# Vision-guided SCARA workcell with conveyor, for rigid boxes

**Who and why**
- Small rigid-box workshops still lay boards and trays on glued paper by hand, and many come out crooked.
- Our first cells go to pilot users. Box sizes will change as we learn, so settings must be movable on site with hand tools.

**What it does**
- Takes glued paper from the gluer, finds it by camera, and lays a tray or a set of boards on it while the belt runs.
- A set is two covers of 160 x 160 x 2 mm with a 40 x 160 x 2 mm spine between them, with gaps of 2 to 3 mm.
- Trays are 160 x 172 x 45 mm.

**Targets**
- SCARA arm: 400 mm reach, 1 kg payload
- Belt speed up to 400 mm/s; 10 placements a minute
- Placed within 1 mm
- At least 20 board sets and 4 trays between refills, used to the last piece
- Board depth adjustable from 120 to 190 mm without new parts

**Fits into**
- Gluer outfeed: 850 mm above the floor, belt 850 mm wide
- Floor space 2.2 m along the line by 2.3 m; height under 1.9 m
- Mass under 300 kg, for upstairs workshops
- 220 V single phase, 1,500 W continuous; shop air at 6 bar

**Surroundings and safety**
- Paper dust, glue and changing workshop light; users clean it themselves
- ISO 10218. The cell stands inside the line's guard and must obey its two-channel door switch. An emergency stop is within the operator's reach.

**Making it**
- 40 cells a year
- The maker builds special machines. It can take on one dedicated mould or die for this product, and deburrs large sheets by hand.

The designer's answer:

## What the brief fixes

The arm reaches 400 mm, but the belt is 850 mm wide and the arm must also reach two magazines. That sets the plan. The magazines set the arm's stroke. Three loads matter for the frame: the cell's weight on an uneven floor, a person leaning on the belt, and the arm's own jerks.

## Where the paper runs

With paper on the belt's middle and the arm beside the conveyor, the shoulder would be 550 mm away, out of reach. So the paper runs in a lane 275 mm from the conveyor's front face, and the shoulder stands 50 mm in front of that face, 325 mm from the lane. The arm can then follow a sheet for 2 x √(400² − 325²) = 466 mm, or 1.17 s at 400 mm/s.

The arm stands on a 12 mm aluminium plate on the conveyor's front rail and two outriggers. A separate pillar would let arm and belt shift against each other.

## One pick for three boards

Picking the boards singly takes three trips and leaves the gaps to the arm. Instead, three lanes hold the stacks as they will lie on the paper. Each 2 mm divider plus 0.4 mm of lane play gives a gap of 2.4 mm, between 2.0 and 2.8 mm at the extremes. Three 20 mm cups on one bar lift the set. At 50 kPa each holds 314 mm² x 0.05 MPa = 16 N; a cover weighs 0.34 N.

The stack's centre is 397 mm from the shoulder, so its datum cannot move forward. With the datum 40 mm further out, the distance would be √(395² + 75²) = 402 mm. The rear posts are therefore screwed to the conveyor's rail, and the dividers and front stops slide together on two size 25 guides. At 190 mm depth the pick is 398 mm away.

## The stroke

A carried tray must pass over standing trays, whose rims are at 893 mm. The last board lies on the table at 712 mm. The cups' lips travel from 897 down to 712 mm, a stroke of 185 mm, which carries a tray's 1.5 mm floor 2.5 mm over the rims. A 150 mm stroke would stop 35 mm above the table.

## The arm's four axes

Links of 225 and 175 mm make up the reach. The masses below are estimates: inner arm 2 kg, outer arm 5.5 kg, gripper 0.5 kg, load 1 kg. The torques leave out the motors' rotors and the wave generators, which the peak torques must turn as well.

**Shoulder.** Stretched out, the inertia is about 0.76 kg m². Reaching 300°/s in 0.1 s takes 40 N m; the drive gives 34 rated and 74 peak. A 200 W motor of 0.64 N m drives a size 20 strain wave reducer of 80:1.

**Elbow.** About 0.1 kg m² to 530°/s in 0.1 s takes 9 N m, against 12 rated and 34 peak, from a 100 W motor and a size 17 reducer of 50:1.

**Lift.** A ball screw spline combines lift and roll in one 16 mm shaft. About 1.9 kg hangs on it, 19 N, against 83 N rated. The brake holds 0.32 x 44/36 x 2π/0.016 = 154 N.

**Roll.** Gripper and boards have about 0.003 kg m², so 2,600°/s in 0.1 s takes 1.4 N m, against 3 rated. Two belt stages give 10.7:1.

Crossed roller bearings in the reducers carry the overhang, about 23 N m at the shoulder. This is to be confirmed against the supplier's rating.

## Castings and the one mould

Base and both arms are A356 sand castings, milled where they meet reducers and motors. Forty a year don't justify dies, and the single allowed tool is better spent on the outer cover. That is a shell with a conical nose, rounded edges and screw bosses, which folded sheet can't follow, in 2.5 mm flame-retardant ABS with 1° of draft. The tower above the shoulder has flat faces, so it is folded 1.5 mm steel.

## A frame that can be reset

Posts, rails and legs are sawn from 40 mm T-slot profile in 6063-T6, joined by M8 bolts into tapped cores, with corner brackets where needed. A welded frame can't be reset on site. Steel tube of 40 x 3 mm also weighs 3.5 kg/m against 2.1; over the frame's 44 m that adds about 60 kg and breaks the 300 kg limit.

A person leaning with 500 N on the middle of a 920 mm cross member bends it by 1.0 mm at 20 MPa (I about 113,000 mm⁴). At full shoulder torque the arm pushes sideways with about 240 N, 40 N for each of the conveyor's six legs.

## Belt, suction and dust

The 850 mm belt runs on 90 mm steel rollers, 874 mm long, whose ends taper by 1 mm on the diameter to centre it. Two suction boxes under the 2 mm steel bed hold the paper still. The stalled blowers' 1,250 Pa over 0.125 m² of slots presses with 156 N. With the upper strand's 32 N and friction of 0.3 that drags 56 N; the gearmotor's 14 N m gives about 300 N.

Over an empty box the bed would sag 0.45 mm, almost half of what placing allows. So a rib of 1.5 mm steel, spot-welded into each box 20 mm behind the lane's middle, carries it. The widest free panel is then 220 mm instead of 400, and sags about 0.45 x (220/400)⁴ x 2.2 = 0.09 mm, where 2.2 allows for its longer shape. The rib stands between two rows of the belt's holes and covers 0.5% of the slots. Air passes through its six 40 mm windows, which have seven times the pipe's area.

Each blower comes off from outside by its plug and four screws, which frees a washable filter.

## Seeing the sheet

A hood with a roof and two side panels shades the belt; its front and rear stay open. One 5 megapixel camera with a 6 mm lens sees 935 x 780 mm, about 0.38 mm a pixel. A strobed bar lights the lane, and a wheel encoder on the belt counts 0.13 mm a pulse.

## Cables and stopping

The arm's harness and air tube go through a conduit that arches from the shoulder's axis to the elbow's. Held on both axes, they mainly twist. Camera and blower cables run down the rear legs, outside the belt's loop. The conveyor motor's cable leaves its terminal box through a gland. The PC's mains lead must become one whose plug locks in the PC's socket, as nothing else would hold it against a pull; the model still has a plain C13.

Two-channel stops act through a safety relay. It cuts the belt's torque and halts the arm at once, removes the arm's torque 0.3 s later, and restarts only from the reset button. It also has the guard's two-channel input.

## Assembly and service

The conveyor goes first, with rollers between the rails, then the tray station, suction boxes, bed and belt, then the board station. The belt is spliced in place, so changing it needs a splicer on site. The arm's base is bolted down, the two links are joined on the bench and set on it, and the harness is laid before the tower closes. The hood follows, then the controls and the remaining cables.

## Check against the brief

- **Reach:** met, 400 mm; the normal board pick leaves only 3 mm of it.
- **Payload:** not shown yet. The shoulder's 40 N m leave 34 N m of its peak for rotor and wave generator, whose share has to be worked out; the shoulder bearing's rating is still to be confirmed.
- **Belt speed:** met, about 440 mm/s.
- **Rate:** a cycle of about 5 s is planned against 6 s; to be tested.
- **Placing within 1 mm:** to be tested. Lane play 0.2, bed sag 0.09, half a pixel 0.19 and one belt pulse 0.13 add up to 0.61 mm, which leaves 0.39 mm for the arm's own error and the give of the cups.
- **Board stock:** met, 24 sets down to the last board.
- **Gaps:** not shown yet. The lanes give 2.0 to 2.8 mm, which leaves nothing at the lower end for the sheet's tolerance and the cups' sway. Thicker dividers with less play have to be worked out.
- **Tray stock:** missed. The deck holds 5 trays, but the arm reaches only the nearest two, 228 and 305 mm from the shoulder; the third is 440 mm away. The user has to push the others up by hand. A light spring pusher in the fifth tray's place must bring the other four up to the stop. Its spring, a slide with at least 344 mm of travel and a guide on the trays' free side have to be worked out, all of them below the rims.
- **Depth 120 to 190 mm:** met; with the front stops in their 110 mm holes, the guides' travel gives 104 to 288 mm.
- **Outfeed:** met, the belt is 850 mm wide with its top at 849 mm; the feet level it.
- **Size:** met, 1.94 x 2.01 x 1.68 m.
- **Mass:** to be weighed. It is about 276 kg when the pieces are added up, which is over the 245 kg that I budgeted, and the parts still missing must fit into the 24 kg left.
- **Power:** to be measured. It comes to about 1,500 W with everything at its rating, so there is no margin; the arm may draw some 430 W more for 3 s. If the continuous figure is over, the arm's accelerations must come down.
- **Air:** met, the filter regulator takes 6 bar.
- **Dust, glue and light:** to be tested. The hood's open front and rear let workshop light in, and the tower's fan has no filter; that and cleaning instructions have to be added.
- **Emergency stop:** missed at the board station. The only button is on the button box at the front left, 1.1 m to the side of the boards, so whoever loads them has to take a step to reach it. A second button, in both stop channels, must go on the board station. Its box and its cable's way have to be worked out, as the cabinet's 13 glands and the safety relay's two link terminals are all taken.
- **Line's guard:** to be tested. The relay has the input, but the cable to the door switch is laid on site.
- **ISO 10218:** the assessment is still to be done.

Weak spots I must settle:

- At full height the gripper can hit the magazine's crossbar, so the robot's program must keep out of that zone. A limit that follows the crossbar's setting has to be worked out before release.
- A 9.5 mm gap round the shaft leads towards the drive belts and needs a finger test. The belts lie 91 mm below it; ISO 13857 asks for 80 mm behind a slot of 8 to 10 mm. But the screw nut turns only 53 mm below it, and the shaft's upper collar comes down into it and can crush a finger. The line's guard has to keep hands away while the cell runs; for teaching, a warning sign on the user plate, beside the brake release button, shows the danger but doesn't remove it, so a guard round the shaft must be designed.
- With power off, the hanging weight can also turn the shaft. Only friction in the roll drive resists 0.05 N m there; to be tested. The gripper could sink onto a hand, so the roll drive needs a spring-applied brake too, for which room must still be made.
- The conduit's air tube twists by 273° at the joints' ends, more than usual, and the gripper's tubes also work hard near the ends of roll. Their life is to be tested, and the joints' ranges narrowed if it falls short.
- In the base, the harness and tube bend on 15 and 17 mm, slightly tight; they need a wider path.
- Sawn profile ends need deburring by hand.
- Still to be tested are the 0.01 mm press fit of the countershaft's bearings in aluminium, the hollow conveyor rails under their M8 bolts, and the suction boxes' seal.

The model that follows doesn't have the second stop button, the roll brake, the shaft's guard or the tray pusher yet. The first three hold up its release for safety, the pusher because a target depends on it.

design.py (build123d, millimetres) builds the pieces and their assembly, and ends with product, the parts list, where each made piece names the folder of its shop programs. Its other words: bodies: what moves as one, the first standing still; joins: how the copies of a body hold; joints: a tree, each at 0 in the pose drawn; after: joints that move first; holds_by: the pair that keeps a setting, or hand, or load; stops: copies that meet at the end of a range; loops: pins that close a linkage; couples: gears, screws, belts and cables; order: each copy with the way it comes from, and how far; show: about six seconds of the product at work; beside: lies by the product; yearly: how many are made in a year; spec: the ratings, loads, sizes and flows of such a product; drives: what moves each axis; tools: tool points with their payload; unit: two parts of one bought reducer or screw; harnesses: wires and cables with their ends, holds and runs, cut to length; tolerances: datums, sizes and fits that matter, by piece. Part 1 of 6:

FILE: design.py
"""Vision-guided SCARA cell for rigid boxes: conveyor, hood, tray station, board station and a 400 mm arm."""

import math
from collections import defaultdict, namedtuple
from contextlib import contextmanager

from build123d import *


X, Y, Z = Vector(1, 0, 0), Vector(0, 1, 0), Vector(0, 0, 1)
SIDES = (-1, 1)
PITCH = {3: 0.5, 4: 0.7, 5: 0.8, 6: 1.0, 8: 1.25, 10: 1.0, 12: 1.0, 16: 1.5, 22: 1.5, 32: 1.5}
TAP_DRILL = {3: 2.5, 4: 3.3, 5: 4.2, 6: 5.0, 8: 6.8, 10: 9.0}
CLEAR = {3: 3.4, 4: 4.5, 5: 5.5, 6: 6.6, 8: 9.0}
PRESS, SLIP = 0.01, 0.02  # interference at a bearing's rings; play of a hub on its shaft
EDGE_BREAK = 0.2  # sheets that are too large for the tumbler are deburred by hand
Hole = namedtuple("Hole", "at along d depth tap thread sink flat", defaults=(0, 0, 0, False))


def drilled(points, along, d, depth, sink=0):
    return [Hole(Vector(p), along, d, depth, sink=sink) for p in points]


def counterbored(points, along, d, depth):
    return [Hole(Vector(p), along, d, depth, flat=True) for p in points]


def tapped(points, along, m, thread, through=False):
    return [Hole(Vector(p), along, TAP_DRILL[m], thread + (0 if through else 3 * PITCH[m]), m, thread) for p in points]


def polar(r, angle, z=0):
    return Vector(r * math.cos(math.radians(angle)), r * math.sin(math.radians(angle)), z)


def bolt_circle(d, count, z=0, start=0, centre=(0, 0)):
    return [Vector(centre) + polar(d / 2, start + 360 * k / count, z) for k in range(count)]


def grid(xs, ys, z=0):
    return [Vector(x, y, z) for x in xs for y in ys]


def level(points, z):
    return [Vector(Vector(p).X, Vector(p).Y, z) for p in points]


# ---- T-slot profile, series 40 with slot 8; it comes clear anodised in 6 m lengths, and cut ends stay bare
PROFILE, HALF = 40, 20
SLOT_MOUTH, SLOT_LIP, SLOT_WIDTH, SLOT_WALL, SLOT_DEPTH, SLOT_FLOOR = 8.2, 4.3, 20, 8.3, 11, 14.6
CORNER_R, CORNER_BORE, CORNER_BORE_AT = 3, 6, 15
CORE_THREAD, BOLT_ACCESS = 28, 15  # through bolts seat on the slot's floor
GUSSET_WALL, GUSSET_WIDTH = 4, 28

# ---- conveyor
DEPTH = 1000
INNER = DEPTH - 2 * PROFILE
RAIL_Y = (HALF, DEPTH - HALF)
RAIL_X0, RAIL_X1, RAIL_TOP = -960, 940, 845
RAIL_BOTTOM, UPPER_SLOT, LOWER_SLOT = RAIL_TOP - 80, RAIL_TOP - 20, RAIL_TOP - 60
BEARER_X = (-690, -230, 230, 690)
LEG_X, LEG_END = (-722, 38, 833), 48
LOW_RAIL_Z, LEG_TIE_Z = 180, 220
BED_T, BED_LENGTH, BED_WIDTH, BED_SCREW_Y = 2, 1500, 916, 444
CABLE_NOTCH_X, CABLE_NOTCH = -618, (50, 20)  # the hood's cables go down here, between rail and belt
LANE_Y, PLENUM_X = 275, [(a + b) / 2 for a, b in zip(BEARER_X, BEARER_X[1:3])]  # the paper's lane: the arm reaches 75 past its middle and follows it for 466, 1.05 s at full speed
SUCTION_SLOT, SUCTION_PITCH, SUCTION_COUNT, SUCTION_STAGGER = (80, 10), (40, 90), (10, 4), 10  # two staggered fields across the belt: its holes stay open wherever it runs
PLENUM_T, PLENUM_WIDTH, PLENUM_DEPTH, PLENUM_SCREW_Y, SEAL_BEAD = 1.5, 400, 70, 150, 6
PLENUM_LENGTH = BEARER_X[2] - BEARER_X[1] - PROFILE
RIB_LENGTH, RIB_FOOT, RIB_Y, RIB_WINDOW = 400, 15, 20, 40  # it carries the bed between two rows of the belt's holes, which stay clear of it wherever the belt runs
BLOWER_SIZE, BLOWER_FLANGE, BLOWER_INLET, BLOWER_T, BLOWER_SCREWS = 120, 8, 85, 32, grid((-52.5, 52.5), (-52.5, 52.5))  # behind the rear rail, outside the belt's loop
FILTER_D, FILTER_T, FILTER_SEAT, FILTER_ROOM, FILTER_FLOOR, FILTER_HOUSING_T = 114, 10, 9, 108, 8, 32
PIPE_D, PIPE_WALL, PIPE_SOCKET, PIPE_OFFSET, PIPE_GROMMET_HOLE = 40, 1.5, 40.2, 33, 46  # it passes the rear rail at half its height, above the blower's middle
PIPE_LENGTH, FILTER_BOLTS = DEPTH + FILTER_FLOOR - LANE_Y - PLENUM_WIDTH / 2 + 12, grid((-38, 38), [PIPE_OFFSET - HALF])
ROLLER_D, ROLLER_WALL, ROLLER_LENGTH, ROLLER_X = 90, 4, 874, (-895, 820)
CROWN_END_D, CROWN_TAPER = 89, 218  # the outer quarters of both rollers taper, which centres the belt
ROLLER_Z = RAIL_TOP + BED_T - ROLLER_D / 2
BELT_WIDTH, BELT_T = 850, 2  # tensioned to 400 N a strand; it may wander 12 to either side
BELT_TOP = RAIL_TOP + BED_T + BELT_T
ROLLER_HUB_D, ROLLER_HUB_T, TUBE_PRESS, AXLE_PRESS = 83, 20, 0.07, 0.04
AXLE_D, AXLE_SEAT_D, AXLE_SEAT, JOURNAL_D, JOURNAL = 25, 24, 24, 20, 16
DRIVE_D, DRIVE_END, KEY_W, KEY_LENGTH, KEY_AT, KEY_DEPTH = 18, 145, 6, 40, 100, 3.5  # DIN 6885 key seat
BLOCK_LENGTH, BLOCK_HEIGHT, BLOCK_T, BLOCK_SEAT, BLOCK_SEAT_DEPTH, BLOCK_BORE = 130, 86, 20, 42, 12, 36  # for bearing 6004
ROLLER_SPAN = INNER - 2 * BLOCK_T
BLOCK_SCREW_X, BLOCK_SLOTS = 55, (UPPER_SLOT - ROLLER_Z, LOWER_SLOT - ROLLER_Z)
GUIDE_PIN, GUIDE_PINS = (8, 24), grid((-38, 38), BLOCK_SLOTS[:1])  # they run in the rail's upper slot
NIP_T, NIP_WEB, NIP_EDGE, NIP_SCREW_X, NIP_SCREWS = 1.5, 49.5, 22, 58, (10, 33)  # from the roller's axis: the guard's edges stay 2 from roller and strands
END_PLATE_T, BLOCK_FLOAT = 5, 0.5  # the float takes up the frame's width
HOLLOW_SHAFT, TORQUE_ARM, TORQUE_BUSH = (8, 88), 100, (20, 18)  # of the gearbox, from the rear rail's outer face
TORQUE_EYE = (-math.sqrt(TORQUE_ARM**2 - BLOCK_SLOTS[0] ** 2), BLOCK_SLOTS[0])

# ---- hood
HOOD_WIDTH, HOOD_TOP, HOOD_RAIL_Z = 1600, 1675, 965
POST_X, BEAM_Z = HOOD_WIDTH / 2 - HALF, HOOD_TOP - HALF
ROOF_BAR_X, CAMERA_X, CAMERA_Y, CAMERA_BAR = -340, 82, 500, 470
PANEL_T, PANEL_SCREWS, ROOF_SCREWS = 1.5, (-400, 0, 400), (-600, 0, 600)
CAMERA_WIDTH, CAMERA_DROP, CAMERA_SCREWS, BRACKET_T = 100, 38, [(-35, 28), (35, 28)], 3
CAMERA_BOLTS = [(0, -22), (0, -48)]
LIGHT_SPAN, LIGHT_OUT, LIGHT_FOOT = 690, 21, 34
LIGHT_END = LIGHT_SPAN / 2 - HALF
LIGHT_TILT = round(math.degrees(math.atan2(BEAM_Z - BELT_TOP, DEPTH - PROFILE - LIGHT_OUT - LANE_Y)))  # aimed at the lane; its glare on the belt falls behind the paper
WHEEL_D, WHEEL_X, WHEEL_Y, ENCODER_PILOT, ENCODER_CIRCLE = 80, -734, 815, 30, 42
WHEEL_Z = BELT_TOP + WHEEL_D / 2 - 0.1  # the tyres carry the encoder and its trailing arm, 5 N
PIVOT_X, PIVOT_Y, PIVOT_WIDTH, PIVOT_BOLT_X, PIVOT_BOLTS = (-25, 10), (-10, 20), 37, -15, (9, 28)  # the pivot block, from the pivot
PIVOT_D, PIVOT_LENGTH, PIVOT_BUSH_D = 10, 40, 12
PIVOT = (WHEEL_X + POST_X - PIVOT_BOLT_X, HOOD_RAIL_Z - HALF - PIVOT_Y[1] - WHEEL_Z)  # upstream of the wheels' axle, and above it
SENSOR_Y, SENSOR_OUT = 400, 26

# ---- tray station
SPAN = 510  # between the legs of either station
TRAY_X = (-637, -637 + SPAN + PROFILE)
TRAY_MID = sum(TRAY_X) / 2
TRAY_RAIL, TRAY_LEG_Y, TRAY_BEARER_Y, TRAY_BRACE_Z = 880, (-630, -70), (-630, -350, -70), 470
BRACE = TRAY_LEG_Y[1] - TRAY_LEG_Y[0]
DECK_T, DECK_Y = 3, (-830, -2)
NARROW_DECK, WIDE_DECK = (-617, -547), (-535, -109)
NARROW_SCREWS, WIDE_SCREWS = (-590,), (-515, TRAY_MID, -160)
ANGLE_T, GUIDE_HEIGHT, GUIDE_SCREWS = 2, 26, (-776, -400, -24)
STOP_X, STOP_Y, STOP_T, STOP_HEIGHT, STOP_TAB, STOP_SCREWS = (-565, -110), 3, 3, 26, (28, 72), (-500, -180)
TRAY_SIZE, TRAY_COUNT = (160, 172, 45), 5
BOX_T, BOX_SIZE, BOX_X, BOX_TOP, BOX_BOLTS = 1.5, (210, 180, 96), -767, 866, (-45, 45)
BOX_POST, BOX_POST_LENGTH = 10, BOX_SIZE[2] - 2 * BOX_T  # square bars, welded in, close the corners and take the lid's screws
BOX_POSTS = grid(*[[s * (size / 2 - BOX_T - BOX_POST / 2) for s in SIDES] for size in BOX_SIZE[:2]])
LID_T, LID_LIP, LID_SCREW, CLINCH_HOLE = 2, 22, 14, 5.4
BUTTON_HOLE, BUTTON_Y, BUTTON_PITCH, STOP_BUTTON_X = 22.5, -66, 33, 75
BUTTON_X = [-62 + k * BUTTON_PITCH for k in range(4)]
DISPLAY_SIZE, DISPLAY_AT, SCREEN_SIZE = (120, 92), (6, 24), (112, 84)  # the cut-out, its middle and the 5.6 inch screen
CABINET_SIZE, CABINET_Z, CABINET_BOLT = (SPAN + 2 * PROFILE, 500, 160), 330, 200
CABINET_Y = TRAY_LEG_Y[1] + PROFILE
WINDOW_SIZE, WINDOW_AT, SPARE_ENTRY, SPARE_ENTRY_D = (86, 80), (-27, -34), (-49, -150), 20
PANE_LAP, PANE_T = 14, 3  # clear pane behind the window
DIN_LEVELS, DIN_LENGTH, DIN_SCREW = (100, -32), 500, 240
GLAND_X, GLAND_Z, BOX_GLANDS, TERMINALS_X = (-210, -165, -137, *range(-105, 64, 28), 98, 126, 190), 55, (-24, 60), -190
CABINET_EARTH, LID_EARTH, FRAME_EARTH, EARTH_WASHER_T, LUG_T = (-235, -130), (-120, -170), (TRAY_X[0] - TRAY_MID, -165), 0.6, 0.8
SWITCH_SIZE, SWITCH_Z, SWITCH_BOLTS, SWITCH_GLANDS = (70, 120, 62), 660, grid([0], (-72, 72)), grid((-16, 16), [36])  # on the conveyor's leg under the button box
MAT_X, MAT_Y, MAT_T = (-568, -195), (-620, -140), 1.5
PC_AT, STRIP_AT = (-423, -605), (-232, -535)

# ---- board station
BOARD_X = (158, 158 + SPAN + PROFILE)
BOARD_MID = sum(BOARD_X) / 2
BOARD_Y = (-HALF - BRACE - PROFILE, -HALF)
BOARD_LEG_END, BOARD_LEG_TOP, BOARD_RAIL_Z = 88, (792, 842), (200, 690)
TABLE_Z, TABLE_T, TABLE_FRONT, TABLE_SCREWS = BOARD_RAIL_Z[1] + HALF, 2, -608, (-243, 243)
GUIDE_RAIL_Y, GUIDE_RAIL, GUIDE_RAIL_SCREWS = -536, 280, range(28, 280, 60)
CARRIAGE_Y, CARRIAGE_LENGTH, CARRIAGE_HEIGHT, CARRIAGE_HOLES = -322, 84, 40, 35  # size 25 profile guide
SADDLE_SIZE, SADDLE_FRONT, CLAMP_Y, CLAMP_HOLES = (60, 112, 12), -44, 56, 42
UPRIGHT_T, UPRIGHT_WIDTH, UPRIGHT_HEIGHT, UPRIGHT_Y = 3, 50, 128, 32  # from the saddle's underside and the carriage's middle
UPRIGHT_FOOT, UPRIGHT_KNEE, UPRIGHT_SCREWS = 20, 24, (-34, 38)
UPRIGHT_FLANGE, UPRIGHT_BOLTS = (30, 46), (19, 37)  # under the crossbar
CROSSBAR = 520
CROSSBAR_Y = CARRIAGE_Y + UPRIGHT_Y
CROSSBAR_Z = TABLE_Z + CARRIAGE_HEIGHT + UPRIGHT_HEIGHT
TABLE_TOP, TABLE_GAP = TABLE_Z + TABLE_T, 1  # dividers and posts end half a board above the table
COVER_WIDTH, SPINE_WIDTH, STACK_DEPTH, BOARD_T, STACK_BOARDS, LANE_PLAY = 160, 40, 160, 2, 24, 0.4  # the lanes are set against a stack, with a feeler
DIVIDER_T, DIVIDER_END, DIVIDER_HEIGHT = 2, 258, 140  # lengths from the crossbar's middle
DIVIDER_STEP, DIVIDER_TAIL, DIVIDER_SLOPE = 182, 55, 30  # behind the step the gripper's bar comes down to the last board
STACK_X = (SPINE_WIDTH + COVER_WIDTH) / 2 + DIVIDER_T + LANE_PLAY
STACKS = ((-STACK_X, COVER_WIDTH), (0, SPINE_WIDTH), (STACK_X, COVER_WIDTH))
DIVIDER_X = [round(s * STACK_X + k * (COVER_WIDTH + LANE_PLAY + DIVIDER_T) / 2, 1) for s in SIDES for k in SIDES]
DIVIDER_Z = TABLE_TOP + TABLE_GAP
HANGER_D, HANGER_LENGTH, HANGER_GROOVE = 16, 134, (2.5, 3)  # the groove takes a divider's front edge
DIVIDER_START = HANGER_D / 2 - HANGER_GROOVE[1]
SHOE_X, SHOE_WIDTH, SHOE_T, SHOE_BOLTS = (-11, 52), 22, 4, (22, 42)  # a hanger slides along the crossbar's lower slot on its shoe
POST_SIZE, POST_SCREW_X, FIN_DEPTH = (28, 176, 5), 8, 20  # posts and fins guide a stack to its full height
STACK_PATH = [(0, 0, 180), (0, -40, 0), (0, 0, 40)]  # out over posts and stops, then past the gripper and above the crossbar
STACK_Y = -POST_SIZE[2] - LANE_PLAY / 2  # boards to 210 deep are in reach; with the lanes set 30 nearer in their slots, boards to 400
FRONT_STOP, FRONT_STOP_T, FRONT_STOP_SCREWS = 14, 3, (20, 100)
STOP_DEPTHS = (110, STACK_DEPTH, 230)  # three places on a divider; the comb's travel gives the depths between and beyond
FRONT_STOP_X = [-POST_SIZE[2] - depth - LANE_PLAY - FRONT_STOP / 2 - CROSSBAR_Y for depth in STOP_DEPTHS]

# ---- arm: heights count from its foot, lengths from the link's own axis
ROBOT_X, ROBOT_Y = LEG_X[1], -50
PLATE_WIDTH, PLATE_Y, PLATE_T, PLATE_BOLTS = 196, (-160, 90), 12, (-140, -20, 70)
OUTRIGGER, OUTRIGGER_X = 210, 78
ROBOT_Z = RAIL_TOP + PLATE_T
LINK_1, LINK_2 = 225, 175
STROKE, LEAD = 185, 16  # from over the trays' rims down to the board table
SHOULDER_RANGE, ELBOW_RANGE, SHOULDER_POSE, ELBOW_POSE = 132, 141, -75, -15
FOOT_HOLES, FOOT_T, FOOT_WIDTH, FOOT_Y = grid((-60, 60), (-76, 44)), 14, 144, (-94, 58)  # four M8 on a 120 square
BASE_R, BASE_REAR, BASE_TOP, BASE_WALL, BASE_FLOOR, FOOT_LAND, FOOT_STEP = 51, -138, 180, 7, 10, 52, 2
NECK_TOP, NECK_FRONT, NECK_NOSE, NECK_CHEEK, NECK_DUCT = 234, -90, 13, -126, (26, -106)
NECK_SCREWS = [(s * x, y) for s in SIDES for x, y in ((33, -124), (10, -98))]
CHEEK = Vector(BASE_R - NECK_NOSE, NECK_CHEEK - NECK_FRONT).normalized()
REAR_OPENING, PANEL_SCREW_X, PANEL_SCREW_Z = 41, 46, (20, 150, 212)
BASE_CEILING, MOTOR_WELL, MOTOR_WELL_R, FLANGE_SEAT, FLANGE_T, SEAT_T = 172, 62, 6.5, 168, 8, 10
Gear = namedtuple("Gear", "d ring length output flex screw outer_circle inner_circle shaft hub")
GEAR_1 = Gear(90, 18, 33, 70, 50, 4, 82, 62, 14, 24)  # strain wave unit, size 20
GEAR_2 = Gear(80, 17, 32, 60, 43, 3, 74, 54, 8, 18)  # strain wave unit, size 17
GEAR_SCREWS, GEAR_START, HUB_SCREW_Z = 8, 22.5, 13
Motor = namedtuple("Motor", "frame length flange pilot circle shaft board")
BIG_MOTOR, SMALL_MOTOR = Motor(60, 96, 6, 50, 70, 14, 22), Motor(40, 82, 6, 30, 46, 8, 6)
MOTOR_SHAFTS = {"Shoulder": 30, "Elbow": 25, "Lift": 42, "Roll": 25}  # the lift's is made to order, and carries the brake too
SEAL_D, SEAL_DEPTH, GREASE_BORE = 41, 1.2, 36  # for O-ring 38 x 1.5
ARM_Z, ARM_T, ARM_R = 186, 36, (50, 42)
ARM_WALL, ARM_SKIN, ARM_CLEARANCE, ELBOW_CLEARANCE = 5, 6, (92, 14), (86, 2)  # 2 clear of the reducers' screw heads
CAP_D, CAP_SEAT, CAP_T, CAP_CIRCLE = 78, 78.4, 3, 68
STOP_ON_CHEEK, STOP_RIB = 34, (105, 20)  # the inner arm's flank meets a buffer on the neck 1 degree past its range, over a cross rib
SHOULDER_STOPS = [(Vector(s * (NECK_NOSE + STOP_ON_CHEEK * CHEEK.X), NECK_FRONT + STOP_ON_CHEEK * CHEEK.Y, ARM_Z + ARM_T / 2), Vector(-s * CHEEK.Y, CHEEK.X)) for s in SIDES]
ELBOW_STOP, ELBOW_STOP_ANGLE = 52, 21.5
DECK_Z, DECK_THICK, ELBOW_SEAT = 233, 17, 242  # the outer arm's chassis
DECK_TOP = DECK_Z + DECK_THICK
SHOULDER_FACE = FLANGE_SEAT + FLANGE_T + GEAR_1.length - ARM_Z
ELBOW_FACE = ELBOW_SEAT - GEAR_2.length - ARM_Z
COVER_WALL, COVER_TOP, NOSE_TOP, SHOULDER_X, SHOULDER_R, HUMP_R = 2.5, 408, 376, 120, 25, 16
COVER_ROWS = [(DECK_Z, -71, 62, 50), (262, -70, 61, 49), (COVER_TOP, -44, 50, 27)]  # z, rear, half width, nose radius
HUMP_ROWS = [(320, -57, 54.5, 150), (COVER_TOP, -42, 48, 112)]  # z, rear, half width, front
NOSE_ROWS = [(316, 38), (NOSE_TOP, 20)]  # z, radius
CREASE_AT, CREASE_SLOPE = (-45, 0, 400), 16.5
FLUTE_X, FLUTE_Y, FLUTE_Z, FLUTE_D, FLUTE_R, TAIL_SCREW_Z = 134, 51, 260, 12, 1.5, 242
FLUTE_SCREWS = grid([FLUTE_X], (-FLUTE_Y, FLUTE_Y))
DRAFT, ROOT_R, BOSS_WALL, BOSS_LENGTH, BOSS_PILOT, TAIL_PAD = 1, 1.2, 1.7, 9, 2.3, (8, 34)  # of the moulded cover; the pilot is for a 2.9 tapping screw
USER_PLATE, USER_PLATE_X, USER_SCREWS = (136, 72), 38, grid((0, 78), (-31, 31))
COVER_GATE = (80, COVER_ROWS[0][2] - COVER_WALL)  # under the skirt's rim, where its mark neither shows nor seats
USER_AIR, RELEASE_BUTTON, CONDUIT_HOLE, CONDUIT_BORE = [(79, 12), (66, -14)], (33, -13), 32.5, 25
CONDUIT_D, CONDUIT_ROOT, CONDUIT_PITCH, CONDUIT_SEAT, CONDUIT_RISE = 31, 28, 6, 12, 42
ELBOW_PORT, ELBOW_TURN, ELBOW_Z, TIE_HEIGHT = 17, 150, 388, 4  # plug-in elbow under the user plate
SHAFT_D, SHAFT_BORE, SHAFT_END, SHAFT_LENGTH = 16, 11, 160, 360
NUT_D, NUT_FLANGE, NUT_FLANGE_T, NUT_BODY, NUT_CIRCLE, NUT_NOSE, NUT_FACE_CIRCLE = 48, 64, 6, 15, 56, 32, 25
SPLINE_NUT, SCREW_NUT = (214, 260), (284, 323)
HOUSING_TOP, HOUSING_ROOF, HOUSING_D, HOUSING_BORE, HOUSING_WINDOW, HOUSING_CUT = 309, 10, 74, 66, 290, -4
HOUSING_FOOT, HOUSING_FOOT_T, HOUSING_CIRCLE, HOUSING_PILOT, HOUSING_PILOT_T = 90, 5, 83, 72, 2
HOUSING_SCREWS = [polar(HOUSING_CIRCLE / 2, s * angle) for s in SIDES for angle in (27, 80)]
HOUSING_PIN, HOUSING_PIN_X, HOUSING_PIN_OUT = (3, 10), 41, 4  # opposite the belt window: it holds the housing the one way in which the pilot is open
BELT_PITCH, BELT_9, LOWER_BELT, UPPER_BELT, PULLEY_FACE = 3, 9, 264, 280, 11  # HTD 3M
GROOVE_D, GROOVE_DEPTH, FLARE_D, FLARE_DEPTH = 2, 1.3, 3.2, 0.45
LIFT_TEETH, ROLL_TEETH = (36, 44), (16, 48, 18, 64)
NUT_PULLEY_T, NUT_PULLEY_PILOT, NUT_PULLEY_RECESS, NUT_PULLEY_BORE = 12, 2, 4, 18
LIFT_MOTOR, ROLL_MOTOR, COUNTERSHAFT = (92, 22), (50, -24), (100, -26)
LIFT_PILLARS, ROLL_PILLARS, LIFT_SEATS, ROLL_SEATS = [(124, 22)], [(22, -40), (130, -24)], [(59, 22), (59, 36)], [(42, 18)]
PEDESTAL_PLAN = [(24, -32), (36, -32), (36, -9), (56, -9), (65, 5), (65, 42), (40, 42), (24, 12)]  # leads both motors' heat into the casting
PEDESTAL_SCREWS, PEDESTAL_HEADS = [(46, 2), (48, 31)], 16
PILLAR, MOTOR_PLATE_T, BRAKE_CIRCLE, BRAKE_ANGLE, BRAKE_SPACER = 44, 4, 48, -30, 25
MOTOR_PLATE_Z = DECK_TOP + PILLAR
CARTRIDGE_D, CARTRIDGE_PILOT, CARTRIDGE_FLANGE, CARTRIDGE_CIRCLE, CARTRIDGE_LENGTH, CARTRIDGE_LIP = 25, 24, 39, 32.5, 28, 2
CARTRIDGE_FLANGE_T, CARTRIDGE_SEAT, BEARING_698, COUNTERSHAFT_LENGTH = 4, 19, 6, 70
CARTRIDGE_TOP, CLIP_GROOVE = CARTRIDGE_LENGTH + 3, (20, 1.1)  # DIN 472 groove
ANCHOR_X, ANCHOR_Y, ANCHOR_Z, ANCHOR_SCREWS = (-48, -26), -5, 378, [(-39, -21), (-39, -31)]  # holds the harness under the conduit
TOWER_TOP, TOWER_FRONT, TOWER_KNEE, TOWER_RIDGE, TOWER_WALL = 410, 52, 326, -54, 1.5
TOWER_FLANGE, TOWER_FRONT_SCREWS, TOWER_ROOF_SCREWS = 15, [(43, 276), (43, 388)], grid((-42, 42), (-14, 38), TOWER_TOP)
TOWER_FLOOR_T, TOWER_LIP, TOWER_SCREWS, TOWER_SCREW_Z, TOWER_PANEL_Z = 3, 30, (-80, 24), 254, 314
SLOPE = math.hypot(TOWER_RIDGE - BASE_REAR, TOWER_TOP - TOWER_KNEE)
SLOPE_PLANE = Plane((0, (BASE_REAR + TOWER_RIDGE) / 2, (TOWER_KNEE + TOWER_TOP) / 2), X, (0, TOWER_KNEE - TOWER_TOP, TOWER_RIDGE - BASE_REAR))
HATCH_T, HATCH_SCREWS = 1.5, grid((-42, 42), (-44, 44)) + [Vector(45, 16)]
FAN_SIZE, FAN_T, FAN_Z, FAN_SCREWS = 60, 15, 368, grid((-25, 25), (-25, 25))  # draws 3 l/s up past the supply: 12 K of rise at full load
VENT_SLOT, VENT_PITCH, VENT_COUNT = (14, 3.5), (17, 6), (3, 7)
INTAKE_SLOT, INTAKE_PITCH, INTAKE_COUNT = (48, 4), 12, 8  # in the floor, screened by the supply's base
CLAMP_BORE, CLAMP_TAB, CLAMP_T, CLAMP_PILLAR, CLAMP_Z = 10.5, 13, 2, 8, 186  # holds the arm's harness low in the neck
CLAMP_OUT = CLAMP_BORE / 2 + CLAMP_T
STAY_Z, STAY_WIDTH, STAY_FLANGE, STAY_SCREWS = 366, 24, 22, (-6, 6)  # carries a second clamp on the shoulder's axis, under the conduit
STAY_WALL, STAY_Y, STAY_SCREW_OUT = TOWER_WALL - BASE_R, CLAMP_OUT + BRACKET_T, 15
SUPPLY_SIZE, SUPPLY_Y = (78, 128, 62), -21
LAMP_AT, SUPPLY_SCREWS = (-24, -34), grid((-32, 32), (-78, 36))
PENDANT_AT, STOP_SOCKET_AT, INLET_AT, AIR_PORTS = (-19, 290), (10, 178), (-19, 42), [(-29, 112), (-29, 134)]  # x, z on the connector plate
INLET_SCREWS, EARTH_AT = (-21, 21), (-14, 80)
PCB_T, PCB_SPACER = 1.6, 5
DRIVE_PCB, DRIVE_PCB_HOLES, BUS_SOCKET = (48, 72), [(-3, 5), (-3, 47)], (14, 60)
MAIN_PCB, MAIN_PCB_HOLES = (80, 150), grid((20, 75), (5, 145)) + [Vector(20, 100)]
LINK_SOCKET_X, LINK_SOCKET_Y, POWER_SOCKET = 72, (66.5, 50, 36, 22), (68, 126)  # the drives' and the supply's sockets on the controller board
CARRIER_X, CARRIER_T, CARRIER_SCREWS, MAIN_PCB_Z = 39, 3, [(16, -120), (16, -72)], 18
RESISTOR_AT, RESISTOR_HOLES, RESISTOR_FOOT = (-16, -92), [(-10.7, -19.85), (10.7, 19.85)], 2.5  # 50 W housed resistor
RESISTOR_SCREWS, FLOOR_HEADS, CUTOUT_END = [Vector(RESISTOR_AT) + Vector(at) for at in RESISTOR_HOLES], 5, 28
TERMINAL_Y, ETHERNET_Y, MAIN_PCB_TOP = 96, 30, MAIN_PCB_Z + MAIN_PCB[1]  # on the controller board, from its top
PANEL_WINDOWS = [((25, MAIN_PCB_TOP - TERMINAL_Y), (15, 52)), ((22.5, MAIN_PCB_TOP - ETHERNET_Y), (17, 20))]

# ---- gripper
HUB_X, HUB_WIDTH, HUB_Z, HUB_JAW, HUB_THROAT = (-30, 24), 30, (107, 191), (125, 167), -10
HUB_SLIT, HUB_SCREW_X, HUB_BAR_SCREWS = 2, 16, (-20, 16)
BAR_SIZE, CUP_X, CUP_Z, BAR_SLOT = (300, 30, 5), (-103, 0, 103), 40, (50, 135)  # set for boards; for trays the outer stems slide in
STEM_DROP = HUB_Z[0] - CUP_Z


# ---- holes of the machined pieces
def cross_bolts(stations, along, offsets=(0,), reach=PROFILE):
    """Holes for M8 through bolts across a profile, opened from both sides for the head."""
    points = [Z * z + Z.cross(along) * offset for z in stations for offset in offsets]
    mouths = [h for s in SIDES for h in drilled([p - along * s * reach / 2 for p in points], along * s, BOLT_ACCESS, SLOT_LIP + 0.7)]
    return mouths + drilled([p - along * reach / 2 for p in points], along, CLEAR[8], reach)


def from_rail_end(xs):
    return [x - RAIL_X0 for x in xs]


Member = namedtuple("Member", "length cores tapped_ends holes")
RAIL_HOLES = cross_bolts(from_rail_end(BEARER_X), X, [HALF]) + cross_bolts(from_rail_end([*LEG_X, -POST_X, POST_X]), Y, reach=2 * PROFILE)
PIPE_HOLES = drilled([(-HALF, 0, z) for z in from_rail_end(PLENUM_X)], X, PIPE_D + 2, PROFILE)
STATION_TIES = [*TRAY_X, ROBOT_X - OUTRIGGER_X, ROBOT_X + OUTRIGGER_X]
MEMBERS = {
    "Front conveyor rail": Member(RAIL_X1 - RAIL_X0, 2, [1], RAIL_HOLES + cross_bolts(from_rail_end(STATION_TIES), X, [HALF])),
    "Rear conveyor rail": Member(RAIL_X1 - RAIL_X0, 2, [1], RAIL_HOLES + drilled([(-HALF, ROLLER_Z - RAIL_TOP + PROFILE, ROLLER_X[0] - RAIL_X0)], X, 22, PROFILE) + PIPE_HOLES),
    "Cross member": Member(INNER, 1, [0, 1], []),
    "Conveyor leg": Member(RAIL_BOTTOM - LEG_END, 1, [0, 1], cross_bolts([LOW_RAIL_Z - LEG_END], X) + cross_bolts([LEG_TIE_Z - LEG_END], Y)),
    "Low rail": Member(LEG_X[2] - LEG_X[1] - PROFILE, 1, [0, 1], []),
    "Outrigger": Member(OUTRIGGER, 1, [1], []),
    "Hood post": Member(HOOD_TOP - RAIL_TOP, 1, [0], cross_bolts([BEAM_Z - RAIL_TOP], X) + cross_bolts([HOOD_RAIL_Z - RAIL_TOP], Y)),
    "Hood beam": Member(HOOD_WIDTH - 2 * PROFILE, 1, [0, 1], cross_bolts([x + POST_X - HALF for x in (ROOF_BAR_X, CAMERA_X)], X)),
    "Camera bar": Member(CAMERA_BAR, 1, [0], []),
    "Tray rail": Member(TRAY_RAIL, 1, [1], cross_bolts([TRAY_RAIL + y for y in TRAY_BEARER_Y], X) + cross_bolts([TRAY_RAIL + y + s * HALF for y in TRAY_LEG_Y for s in SIDES], Y)),
    "Tray leg": Member(RAIL_TOP - PROFILE - LEG_END, 2, [0, 1], cross_bolts([TRAY_BRACE_Z - LEG_END], X, [-HALF])),
    "Deck bearer": Member(SPAN, 1, [0, 1], []),
    "Station rail": Member(SPAN, 1, [0, 1], cross_bolts([SPAN / 2], X)),
    "Station brace": Member(BRACE, 1, [0, 1], []),
    "Tray side rail": Member(BRACE - 2 * PROFILE, 1, [], []),
    "Board front leg": Member(BOARD_LEG_TOP[0] - BOARD_LEG_END, 1, [0], cross_bolts([z - BOARD_LEG_END for z in BOARD_RAIL_Z], X)),
    "Board rear leg": Member(BOARD_LEG_TOP[1] - BOARD_LEG_END, 1, [0], cross_bolts([z - BOARD_LEG_END for z in BOARD_RAIL_Z], X)),
    "Crossbar": Member(CROSSBAR, 1, [], []),
}


def cores(member):
    return (0,) if member.cores == 1 else (-HALF, HALF)


def member_holes(member):
    ends = [h for end in member.tapped_ends for h in tapped(grid([0], cores(member), end * member.length), Z * (1 - 2 * end), 8, CORE_THREAD)]
    return member.holes + ends


def gear_circle(d, z, centre=(0, 0)):
    return bolt_circle(d, GEAR_SCREWS, z, GEAR_START, centre)


def motor_circle(motor, z, centre=(0, 0)):
    return bolt_circle(motor.circle, 4 if motor is BIG_MOTOR else 2, z, 45, centre)


ELBOW, WRIST = (LINK_1, 0), (LINK_2, 0)
CAP_HEADS = CAP_T + 4.5  # depth of the reducer screws' seats in the inner arm
CARRIAGE_BOLTS = grid((-CARRIAGE_HOLES / 2, CARRIAGE_HOLES / 2), (-CARRIAGE_HOLES / 2, CARRIAGE_HOLES / 2))
CLAMP_BOLTS = grid((-CLAMP_HOLES / 2, CLAMP_HOLES / 2), [CLAMP_Y])
SADDLE_HEADS = 6.5
ELBOW_BUFFERS = [polar(ELBOW_STOP, s * ELBOW_STOP_ANGLE, DECK_Z) for s in SIDES]
CHASSIS_TAIL = COVER_ROWS[0][1] + COVER_WALL + 1.5
HUB_SCREW_HEIGHT = (HUB_JAW[1] + HUB_Z[1]) / 2
HOLES = {
    "Drive shaft": tapped([(0, 0, DRIVE_END)], -Z, 6, 14),
    "Pivot block": drilled([(PIVOT_BOLT_X, PIVOT_Y[0], z) for z in PIVOT_BOLTS], Y, CLEAR[6], PIVOT_Y[1] - PIVOT_Y[0]),
    "Stop post": drilled(grid([POST_SCREW_X], (LOWER_SLOT - DIVIDER_Z, UPPER_SLOT - DIVIDER_Z), POST_SIZE[2]), -Z, CLEAR[4], POST_SIZE[2], sink=9),
    "Bearing block": drilled(grid((-BLOCK_SCREW_X, BLOCK_SCREW_X), BLOCK_SLOTS, BLOCK_T), -Z, CLEAR[6], BLOCK_T)
    + [h for s in SIDES for h in tapped([(s * BLOCK_LENGTH / 2, 0, BLOCK_T / 2)], X * -s, 8, 26)]
    + tapped(grid((-NIP_SCREW_X, NIP_SCREW_X), NIP_SCREWS, BLOCK_T), -Z, 4, 8),
    "Filter housing": tapped(level(BLOWER_SCREWS, FILTER_HOUSING_T), -Z, 4, 10) + drilled(FILTER_BOLTS, Z, CLEAR[6], FILTER_FLOOR),
    "Robot plate": tapped(level(FOOT_HOLES, PLATE_T), -Z, 8, PLATE_T, True)
    + drilled(grid((-OUTRIGGER_X, OUTRIGGER_X), PLATE_BOLTS, PLATE_T), -Z, CLEAR[6], PLATE_T)
    + drilled(level(CARRIER_SCREWS, PLATE_T), -Z, 9, PLATE_T),  # a key reaches the screws under the base through these
    "Narrow deck": drilled(grid(NARROW_SCREWS, TRAY_LEG_Y, DECK_T), -Z, 5, DECK_T, sink=9),
    "Wide deck": drilled(grid(WIDE_SCREWS, TRAY_LEG_Y, DECK_T), -Z, 5, DECK_T, sink=9),
    "Saddle": drilled(level(CARRIAGE_BOLTS + CLAMP_BOLTS, SADDLE_SIZE[2]), -Z, CLEAR[6], SADDLE_SIZE[2])
    + counterbored(level(CARRIAGE_BOLTS + CLAMP_BOLTS, SADDLE_SIZE[2]), -Z, 11, SADDLE_HEADS)
    + [h for s in SIDES for h in tapped(grid([s * SADDLE_SIZE[0] / 2], UPRIGHT_SCREWS, SADDLE_SIZE[2] / 2), X * -s, 5, 14)],  # in both edges, so that it serves either side
    "Box corner post": tapped([(0, 0, BOX_POST_LENGTH)], -Z, 4, 10),
    "Harness stay": tapped([(CLAMP_TAB, 0, BRACKET_T)], -Z, 4, BRACKET_T, True) + tapped(grid([STAY_WALL], STAY_SCREWS, STAY_SCREW_OUT), X, 3, BRACKET_T, True),
    "Base": tapped(gear_circle(GEAR_1.outer_circle, FLANGE_SEAT), -Z, 4, SEAT_T + 1)
    + tapped(level(NECK_SCREWS, NECK_TOP), -Z, 4, 10) + [h for at, out in SHOULDER_STOPS for h in tapped([at], -out, 6, 10)]
    + drilled(FOOT_HOLES, Z, CLEAR[8], FOOT_T)
    + drilled(CARRIER_SCREWS, Z, CLEAR[3], BASE_FLOOR) + counterbored(CARRIER_SCREWS, Z, 6.5, FLOOR_HEADS) + tapped(RESISTOR_SCREWS, Z, 3, BASE_FLOOR, True)
    + tapped([(s * PANEL_SCREW_X, BASE_REAR, z) for s in SIDES for z in PANEL_SCREW_Z], Y, 3, 8),
    "Neck duct": tapped([(CLAMP_TAB, NECK_DUCT[1], CLAMP_Z)], Y, 4, 8),
    "Tower side": tapped([(at.Y, TOWER_TOP - TOWER_WALL, BASE_R - at.X) for at in TOWER_ROOF_SCREWS if at.X > 0], -Y, 3, TOWER_WALL, True)
    + tapped([(BASE_REAR, TOWER_PANEL_Z, BASE_R - PANEL_SCREW_X)], X, 3, TOWER_WALL, True)
    + tapped([(at.Y, at.Z, BASE_R - at.X) for at in map(SLOPE_PLANE.from_local_coords, HATCH_SCREWS) if at.X > 0], -Vector(SLOPE_PLANE.z_dir.Y, SLOPE_PLANE.z_dir.Z), 3, TOWER_WALL, True),
    "Tower cover": [h for s in SIDES for h in tapped([(s * (BASE_R - TOWER_WALL), z, TOWER_FRONT - y) for y, z in TOWER_FRONT_SCREWS], X * -s, 3, TOWER_WALL, True)],
    "Motor flange": drilled(gear_circle(GEAR_1.outer_circle, FLANGE_T), -Z, CLEAR[4], FLANGE_T)
    + tapped(motor_circle(BIG_MOTOR, FLANGE_T), -Z, 4, FLANGE_T, True),
    "Inner arm": drilled(gear_circle(GEAR_1.inner_circle, ARM_T - CAP_T), -Z, CLEAR[4], ARM_T - CAP_T - SHOULDER_FACE)
    + counterbored(gear_circle(GEAR_1.inner_circle, ARM_T - CAP_T), -Z, 8, CAP_HEADS - CAP_T)
    + drilled(gear_circle(GEAR_2.inner_circle, CAP_T, ELBOW), Z, CLEAR[3], ELBOW_FACE - CAP_T)
    + counterbored(gear_circle(GEAR_2.inner_circle, CAP_T, ELBOW), Z, 6.5, CAP_HEADS - CAP_T)
    + tapped(bolt_circle(CAP_CIRCLE, 4, ARM_T - CAP_T), -Z, 3, 6) + tapped(bolt_circle(CAP_CIRCLE, 4, CAP_T, 0, ELBOW), Z, 3, 6)
    + tapped([(LINK_1 - ELBOW_STOP, 0, ARM_T)], -Z, 6, 11),
    "Joint cap": drilled(bolt_circle(CAP_CIRCLE, 4, CAP_T), -Z, CLEAR[3], CAP_T, sink=6.72),
    "Outer arm": tapped(gear_circle(GEAR_2.outer_circle, DECK_TOP), -Z, 3, DECK_TOP - ELBOW_SEAT, True)
    + tapped(motor_circle(SMALL_MOTOR, DECK_TOP), -Z, 4, DECK_TOP - ELBOW_SEAT, True)
    + tapped(level(LIFT_PILLARS + ROLL_PILLARS + PEDESTAL_SCREWS, DECK_TOP), -Z, 4, 9)
    + tapped([Vector(*WRIST, DECK_TOP) + at for at in HOUSING_SCREWS] + level(FLUTE_SCREWS + ANCHOR_SCREWS, DECK_TOP), -Z, 3, 8)
    + tapped(bolt_circle(NUT_CIRCLE, 6, DECK_Z, 30, WRIST), Z, 4, 8)
    + tapped(ELBOW_BUFFERS, Z, 6, 10) + tapped([(CHASSIS_TAIL, 0, TAIL_SCREW_Z)], X, 3, 9),
    "Outer cover": drilled([(COVER_ROWS[0][1], 0, TAIL_SCREW_Z)], X, CLEAR[3], CHASSIS_TAIL - COVER_ROWS[0][1]),
    "Nut housing": tapped(bolt_circle(NUT_CIRCLE, 6, HOUSING_TOP, 30), -Z, 4, HOUSING_ROOF, True)
    + drilled(level(HOUSING_SCREWS, DECK_TOP), Z, CLEAR[3], HOUSING_FOOT_T),
    "Motor pedestal": tapped(level(LIFT_SEATS + ROLL_SEATS, PILLAR), -Z, 4, 9)
    + drilled(level(PEDESTAL_SCREWS, PILLAR), -Z, CLEAR[4], PILLAR) + counterbored(level(PEDESTAL_SCREWS, PILLAR), -Z, 8, PEDESTAL_HEADS),
    "Nut pulley": drilled(bolt_circle(NUT_FACE_CIRCLE, 4, NUT_PULLEY_PILOT), Z, CLEAR[3], NUT_PULLEY_T - NUT_PULLEY_RECESS - NUT_PULLEY_PILOT),
    "Bearing cartridge": drilled(bolt_circle(CARTRIDGE_CIRCLE, 2, MOTOR_PLATE_T), Z, CLEAR[3], CARTRIDGE_FLANGE_T),
    "Lift motor plate": tapped(motor_circle(SMALL_MOTOR, MOTOR_PLATE_T, LIFT_MOTOR), -Z, 4, MOTOR_PLATE_T, True)
    + tapped(bolt_circle(BRAKE_CIRCLE, 2, MOTOR_PLATE_T, BRAKE_ANGLE, LIFT_MOTOR), -Z, 3, MOTOR_PLATE_T, True),
    "Roll motor plate": tapped(bolt_circle(CARTRIDGE_CIRCLE, 2, MOTOR_PLATE_T, 0, COUNTERSHAFT), -Z, 3, MOTOR_PLATE_T, True),
    "Tower floor": [h for s in SIDES for h in tapped(grid([s * (BASE_R - TOWER_WALL)], TOWER_SCREWS, TOWER_SCREW_Z - NECK_TOP), X * -s, 3, TOWER_FLOOR_T, True)],
    "Board carrier": tapped(MAIN_PCB_HOLES, Z, 3, CARRIER_T, True)
    + tapped([(y - BASE_REAR - 1, MAIN_PCB_TOP - BASE_FLOOR, CARRIER_X - x) for x, y in CARRIER_SCREWS], -Y, 3, CARRIER_T, True),
    "Gripper hub": tapped(grid(HUB_BAR_SCREWS, [0], HUB_Z[0]), Z, 4, 9) + tapped([(0, 0, HUB_Z[0])], Z, 10, HUB_JAW[0] - HUB_Z[0], True)
    + tapped([(HUB_SCREW_X, -HUB_WIDTH / 2, HUB_SCREW_HEIGHT)], Y, 5, (HUB_WIDTH - HUB_SLIT) / 2, True)
    + drilled([(HUB_SCREW_X, HUB_WIDTH / 2, HUB_SCREW_HEIGHT)], -Y, CLEAR[5], (HUB_WIDTH - HUB_SLIT) / 2),
}
HOLES["Mirrored tower side"] = [h._replace(at=h.at - X * 2 * h.at.X, along=h.along - X * 2 * h.along.X) for h in HOLES["Tower side"]]
LID_SCREWS = {s: grid([s * CABINET_SIZE[0] / 2], [k * (CABINET_SIZE[1] / 2 - 25) for k in SIDES], CABINET_SIZE[2] + LID_T - LID_SCREW) for s in SIDES}  # in the cabinet's side walls


# ======== features that many pieces share; each works on the part being built
def block(x0, x1, y0, y1, z0, z1, mode=Mode.ADD):
    with Locations((min(x0, x1), min(y0, y1), min(z0, z1))):
        Box(abs(x1 - x0), abs(y1 - y0), abs(z1 - z0), align=Align.MIN, mode=mode)


def rod(d, z0, z1, at=(0, 0), mode=Mode.ADD, plane=Plane.XY):
    with Locations(plane.location * Pos(Vector(at).X, Vector(at).Y, (z0 + z1) / 2)):
        Cylinder(d / 2, abs(z1 - z0), mode=mode)


def bore(d, z0, z1, at=(0, 0), plane=Plane.XY):
    rod(d, z0, z1, at, Mode.SUBTRACT, plane)


def pad(size, r, z0, z1, at=(0, 0), mode=Mode.ADD, plane=Plane.XY):
    with BuildSketch(plane.offset(z0)) as outline:
        with Locations(at):
            RectangleRounded(*size, r)
    extrude(outline.sketch, z1 - z0, mode=mode)


def hexagon(flats, z0, z1, mode=Mode.ADD):
    with BuildSketch(Plane.XY.offset(z0)) as outline:
        RegularPolygon(flats / 2, 6, major_radius=False)
    extrude(outline.sketch, z1 - z0, mode=mode)


def prism(points, z0, z1, mode=Mode.ADD, plane=Plane.XY, r=0):
    with BuildSketch(plane.offset(z0)) as outline:
        Polygon(*points, align=None)
        if r:
            fillet(outline.vertices(), r)
    extrude(outline.sketch, z1 - z0, dir=plane.z_dir, mode=mode)


def turned(points, mode=Mode.ADD):
    """Revolves an outline of (diameter, z) about Z."""
    with BuildSketch(Plane.XZ) as outline:
        Polygon(*[(d / 2, z) for d, z in points], align=None)
    revolve(outline.sketch, Axis.Z, mode=mode)


def pierce(points, d, z0, z1, plane=Plane.XY):
    with BuildSketch(plane.offset(z0)) as pattern:
        with Locations(*level(points, 0)):
            Circle(d / 2)
    extrude(pattern.sketch, z1 - z0, mode=Mode.SUBTRACT)


def cut_holes(holes):
    """Drilled, counterbored, countersunk and tapped holes; threads are plain, at their major diameter."""
    drills = []
    for hole in holes:
        r, mouth = hole.d / 2, (hole.sink or hole.tap or hole.d) / 2
        wall = [(mouth, hole.thread), (r, hole.thread)] if hole.tap else [(r, mouth - r)] if hole.sink else []
        floor = [] if hole.thread == hole.depth else [(r, hole.depth)]
        plane = Plane(hole.at, z_dir=hole.along)
        with BuildSketch(Plane(hole.at, plane.x_dir, -plane.y_dir)) as section:
            Polygon((0, 0), (mouth, 0), *wall, *floor, (0, hole.depth + (0 if hole.flat else 0.3 * hole.d)), align=None)
        drills.append(revolve(section.sketch, Axis(hole.at, hole.along), mode=Mode.PRIVATE))
    if drills:
        add(drills, mode=Mode.SUBTRACT)


def wrap(circles, z=0):
    """The face that a band encloses round circles (x, y, r), given anticlockwise."""
    normals = []
    for (x0, y0, r0), (x1, y1, r1) in zip(circles, circles[1:] + circles[:1]):
        normals.append(math.degrees(math.atan2(y1 - y0, x1 - x0) - math.acos((r0 - r1) / math.hypot(x1 - x0, y1 - y0))))
    with BuildSketch(Plane.XY.offset(z)) as outline:
        with BuildLine():
            for k, (x, y, r) in enumerate(circles):
                start, sweep = normals[k - 1], (normals[k] - normals[k - 1]) % 360
                arc = CenterArc((x, y), r, start, sweep)
                x1, y1, r1 = circles[(k + 1) % len(circles)]
                Line(arc @ 1, Vector(x1, y1) + polar(r1, normals[k]))
        make_face()
    return outline.sketch


def edge_flange(a, b, t, height, up=True):
    """A right-angled flange on the edge a to b of a sheet that lies to its left on z = 0; the inner radius is t."""
    a, b = Vector(a), Vector(b)
    along = (b - a).normalized()
    plane = Plane(a, along.cross(Z), -along) if up else Plane(a + Z * t, along.cross(Z), along)
    with BuildSketch(plane) as section:
        with BuildLine():
            RadiusArc((0, 0), (2 * t, 2 * t), -2 * t)
            Polyline((2 * t, 2 * t), (2 * t, height), (t, height), (t, 2 * t))
            RadiusArc((t, 2 * t), (0, t), t)
            Line((0, t), (0, 0))
        make_face()
    extrude(section.sketch, (b - a).length, dir=along)

def folded_tray(size, t):
    """A floor with four walls, open and relieved at the corners."""
    x, y, gap = size[0] / 2 - 2 * t, size[1] / 2 - 2 * t, 0.5
    block(-x, x, -y, y, 0, t)
    for s in SIDES:
        edge_flange((s * x, -s * (y - gap)), (s * x, s * (y - gap)), t, size[2])
        edge_flange((s * (x - gap), s * y), (-s * (x - gap), s * y), t, size[2])
    for corner in grid((-x, x), (-y, y)):
        block(corner.X, corner.X - math.copysign(gap, corner.X), corner.Y, corner.Y - math.copysign(gap, corner.Y), 0, t, Mode.SUBTRACT)


def break_edges(sheet):
    """Chamfers the outline of a flat sheet on both faces."""
    faces = sheet.faces().filter_by(Plane.XY).sort_by(Axis.Z)
    chamfer(faces[0].outer_wire().edges() + faces[-1].outer_wire().edges(), EDGE_BREAK)


def pulley_d(teeth):
    return round(teeth * BELT_PITCH / math.pi - 0.76, 2)


def groove_centres(teeth):
    return bolt_circle(pulley_d(teeth) - 2 * GROOVE_DEPTH + GROOVE_D, teeth)


# ======== frame
def profile_section(member):
    slot = [(SLOT_MOUTH, 0), (SLOT_MOUTH, SLOT_LIP), (SLOT_WIDTH, SLOT_LIP), (SLOT_WIDTH, SLOT_WALL), (SLOT_FLOOR, SLOT_DEPTH)]
    slot = [(HALF - depth, w / 2) for w, depth in slot] + [(HALF - depth, -w / 2) for w, depth in reversed(slot)]
    web = [(17.5, 7.7), (10.6, 7.7), (SLOT_FLOOR / 2, SLOT_DEPTH)]
    web += [(-x, y) for x, y in reversed(web)]
    with BuildSketch() as section:
        RectangleRounded(PROFILE, PROFILE * member.cores, CORNER_R)
        for y in cores(member):
            with Locations((0, y)):
                Circle(TAP_DRILL[8] / 2, mode=Mode.SUBTRACT)
                for angle in (0, 90, 180, 270):
                    if polar(1, angle).Y * y > -1:
                        Polygon(*slot, rotation=angle, align=None, mode=Mode.SUBTRACT)
        with GridLocations(2 * CORNER_BORE_AT, 2 * (CORNER_BORE_AT + cores(member)[-1]), 2, 2):
            Circle(CORNER_BORE / 2, mode=Mode.SUBTRACT)
        if member.cores == 2:
            Polygon(*web, *[(-x, -y) for x, y in web], align=None, mode=Mode.SUBTRACT)
    return section.sketch


def make_member(name):
    with BuildPart() as p:
        extrude(profile_section(MEMBERS[name]), MEMBERS[name].length)
        cut_holes(member_holes(MEMBERS[name]))
    return p.part


def make_front_conveyor_rail():
    return make_member("Front conveyor rail")


def make_rear_conveyor_rail():
    return make_member("Rear conveyor rail")


def make_cross_member():
    return make_member("Cross member")


def make_conveyor_leg():
    return make_member("Conveyor leg")


def make_low_rail():
    return make_member("Low rail")


def make_outrigger():
    return make_member("Outrigger")


def make_hood_post():
    return make_member("Hood post")


def make_hood_beam():
    return make_member("Hood beam")


def make_camera_bar():
    return make_member("Camera bar")


def make_tray_rail():
    return make_member("Tray rail")


def make_tray_leg():
    return make_member("Tray leg")


def make_deck_bearer():
    return make_member("Deck bearer")


def make_station_rail():
    return make_member("Station rail")


def make_station_brace():
    return make_member("Station brace")


def make_tray_side_rail():
    return make_member("Tray side rail")


def make_board_front_leg():
    return make_member("Board front leg")


def make_board_rear_leg():
    return make_member("Board rear leg")


def make_crossbar():
    return make_member("Crossbar")


STRIP_SECTION = [(6, 1), (6, 0), (4.1, 0), (4.1, -SLOT_LIP), (4.5, -SLOT_LIP), (3.9, -6), (3.1, -6), (3.1, 0)]
STRIP_SECTION += [(-x, y) for x, y in reversed(STRIP_SECTION)]


def make_slot_strip(length):
    with BuildPart() as p:
        prism(STRIP_SECTION, 0, length)
    return p.part


def make_slot_strip_180():
    return make_slot_strip(180)


def make_slot_strip_340():
    return make_slot_strip(340)


def make_slot_strip_430():
    return make_slot_strip(430)


def make_slot_strip_480():
    return make_slot_strip(480)


def make_slot_strip_510():
    return make_slot_strip(510)


def make_slot_strip_560():
    return make_slot_strip(560)


def make_slot_strip_520():
    return make_slot_strip(520)


def make_slot_strip_704():
    return make_slot_strip(704)


def make_slot_strip_717():
    return make_slot_strip(717)


def make_slot_strip_757():
    return make_slot_strip(757)


def make_slot_strip_805():
    return make_slot_strip(805)


def make_slot_strip_880():
    return make_slot_strip(880)


def make_slot_strip_920():
    return make_slot_strip(920)


def make_slot_strip_1520():
    return make_slot_strip(1520)


# ======== conveyor
def make_bed():
    with BuildPart() as p:
        pad((BED_LENGTH, BED_WIDTH), 5, 0, BED_T)
        with BuildSketch():
            with Locations(*[at + (X + Y) * s * SUCTION_STAGGER for at in grid(PLENUM_X, [LANE_Y - DEPTH / 2]) for s in SIDES]), GridLocations(*SUCTION_PITCH, *SUCTION_COUNT):
                SlotOverall(*SUCTION_SLOT, rotation=90)
        extrude(amount=BED_T, mode=Mode.SUBTRACT)
        pad((CABLE_NOTCH[0], 2 * CABLE_NOTCH[1]), 8, 0, BED_T, (CABLE_NOTCH_X, -BED_WIDTH / 2), Mode.SUBTRACT)
        pierce(grid(BEARER_X, (-BED_SCREW_Y, BED_SCREW_Y)), 7.5, 0, BED_T)
        break_edges(p)
    return p.part


def make_suction_box():
    with BuildPart() as p:
        folded_tray((PLENUM_LENGTH, PLENUM_WIDTH, PLENUM_DEPTH), PLENUM_T)
        bore(PIPE_GROMMET_HOLE, -PLENUM_WIDTH, 0, (0, PLENUM_DEPTH - PROFILE), Plane.XZ)
        pierce(grid((-PLENUM_SCREW_Y, PLENUM_SCREW_Y), [PLENUM_DEPTH - HALF]), 7.5, -PLENUM_LENGTH, PLENUM_LENGTH, Plane.YZ)
    return p.part


def make_bed_rib():
    """Stands on the suction box's floor, up to the bed; air passes through its windows."""
    t, x = PLENUM_T, RIB_LENGTH / 2
    with BuildPart() as p:
        block(-x, x, 2 * t, RIB_FOOT, 0, t)
        edge_flange((-x, 2 * t), (x, 2 * t), t, PLENUM_DEPTH - PLENUM_T)
        pierce(grid(range(-160, 161, 64), [36]), RIB_WINDOW, -t, 0, Plane.XZ)
    return p.part


def make_suction_pipe():
    with BuildPart() as p:
        rod(PIPE_D, 0, PIPE_LENGTH)
        bore(PIPE_D - 2 * PIPE_WALL, 0, PIPE_LENGTH)
    return p.part


def make_filter_housing():
    """Lies on the rear rail; y is up. The blower closes it and pinches the filter's rim."""
    with BuildPart() as p:
        Box(BLOWER_SIZE, BLOWER_SIZE, FILTER_HOUSING_T, align=(Align.CENTER, Align.CENTER, Align.MIN))
        bore(FILTER_ROOM, FILTER_FLOOR, FILTER_HOUSING_T)
        bore(FILTER_D, FILTER_HOUSING_T - FILTER_SEAT, FILTER_HOUSING_T)
        seat(PIPE_SOCKET, 0, FILTER_FLOOR, (0, PIPE_OFFSET))
        cut_holes(HOLES["Filter housing"])
    return p.part


def make_nip_guard():
    """A channel inside the belt's loop that fills both nips of a roller; y is up, z toward the roller. Its tabs go on the bearing blocks, so it follows the take-up."""
    t = NIP_T
    x, y, tab = ROLLER_SPAN / 2 - 2 * t, BLOCK_HEIGHT / 2 - 2 * t, BLOCK_LENGTH / 2 - NIP_WEB + t
    with BuildPart() as p:
        block(-x, x, -y, y, 0, t)
        for s in SIDES:
            edge_flange((s * (x - 1), s * y), (-s * (x - 1), s * y), t, NIP_WEB - NIP_EDGE)
            edge_flange(*[(s * x, NIP_SCREWS[0] - 6), (s * x, NIP_SCREWS[1] + 6)][::s], t, tab, up=False)
        pierce(grid(NIP_SCREWS, [NIP_WEB - NIP_SCREW_X]), 5, -ROLLER_SPAN, ROLLER_SPAN, Plane.YZ)
    return p.part


TUBE_BORE = ROLLER_D - 2 * ROLLER_WALL
TUBE_OUTSIDE = [(CROWN_END_D, 0), (ROLLER_D, CROWN_TAPER)]
TUBE_INSIDE = [(ROLLER_HUB_D + 1, 0), (ROLLER_HUB_D, 1), (ROLLER_HUB_D, ROLLER_HUB_T), (TUBE_BORE, ROLLER_HUB_T)]
ROLLER_HUB_OUTSIDE = [(ROLLER_HUB_D - 0.5, 0), (ROLLER_HUB_D + TUBE_PRESS, 1)]
ROLLER_HUB_INSIDE = [(AXLE_SEAT_D + 1, 0), (AXLE_SEAT_D, 1)]


def other_end(outline, length):
    """The same outline, from the far end of a turned piece."""
    return [(d, length - z) for d, z in outline]


def make_roller_tube():
    half = TUBE_INSIDE[::-1] + TUBE_OUTSIDE
    with BuildPart() as p:
        turned(half + other_end(half, ROLLER_LENGTH)[::-1])
    return p.part


def make_roller_hub():
    with BuildPart() as p:
        turned([(AXLE_SEAT_D, ROLLER_HUB_T), *ROLLER_HUB_INSIDE[::-1], *ROLLER_HUB_OUTSIDE, (ROLLER_HUB_D + TUBE_PRESS, ROLLER_HUB_T)])
    return p.part


GEARBOX_SHOULDER = BLOCK_T + PROFILE + HOLLOW_SHAFT[0]
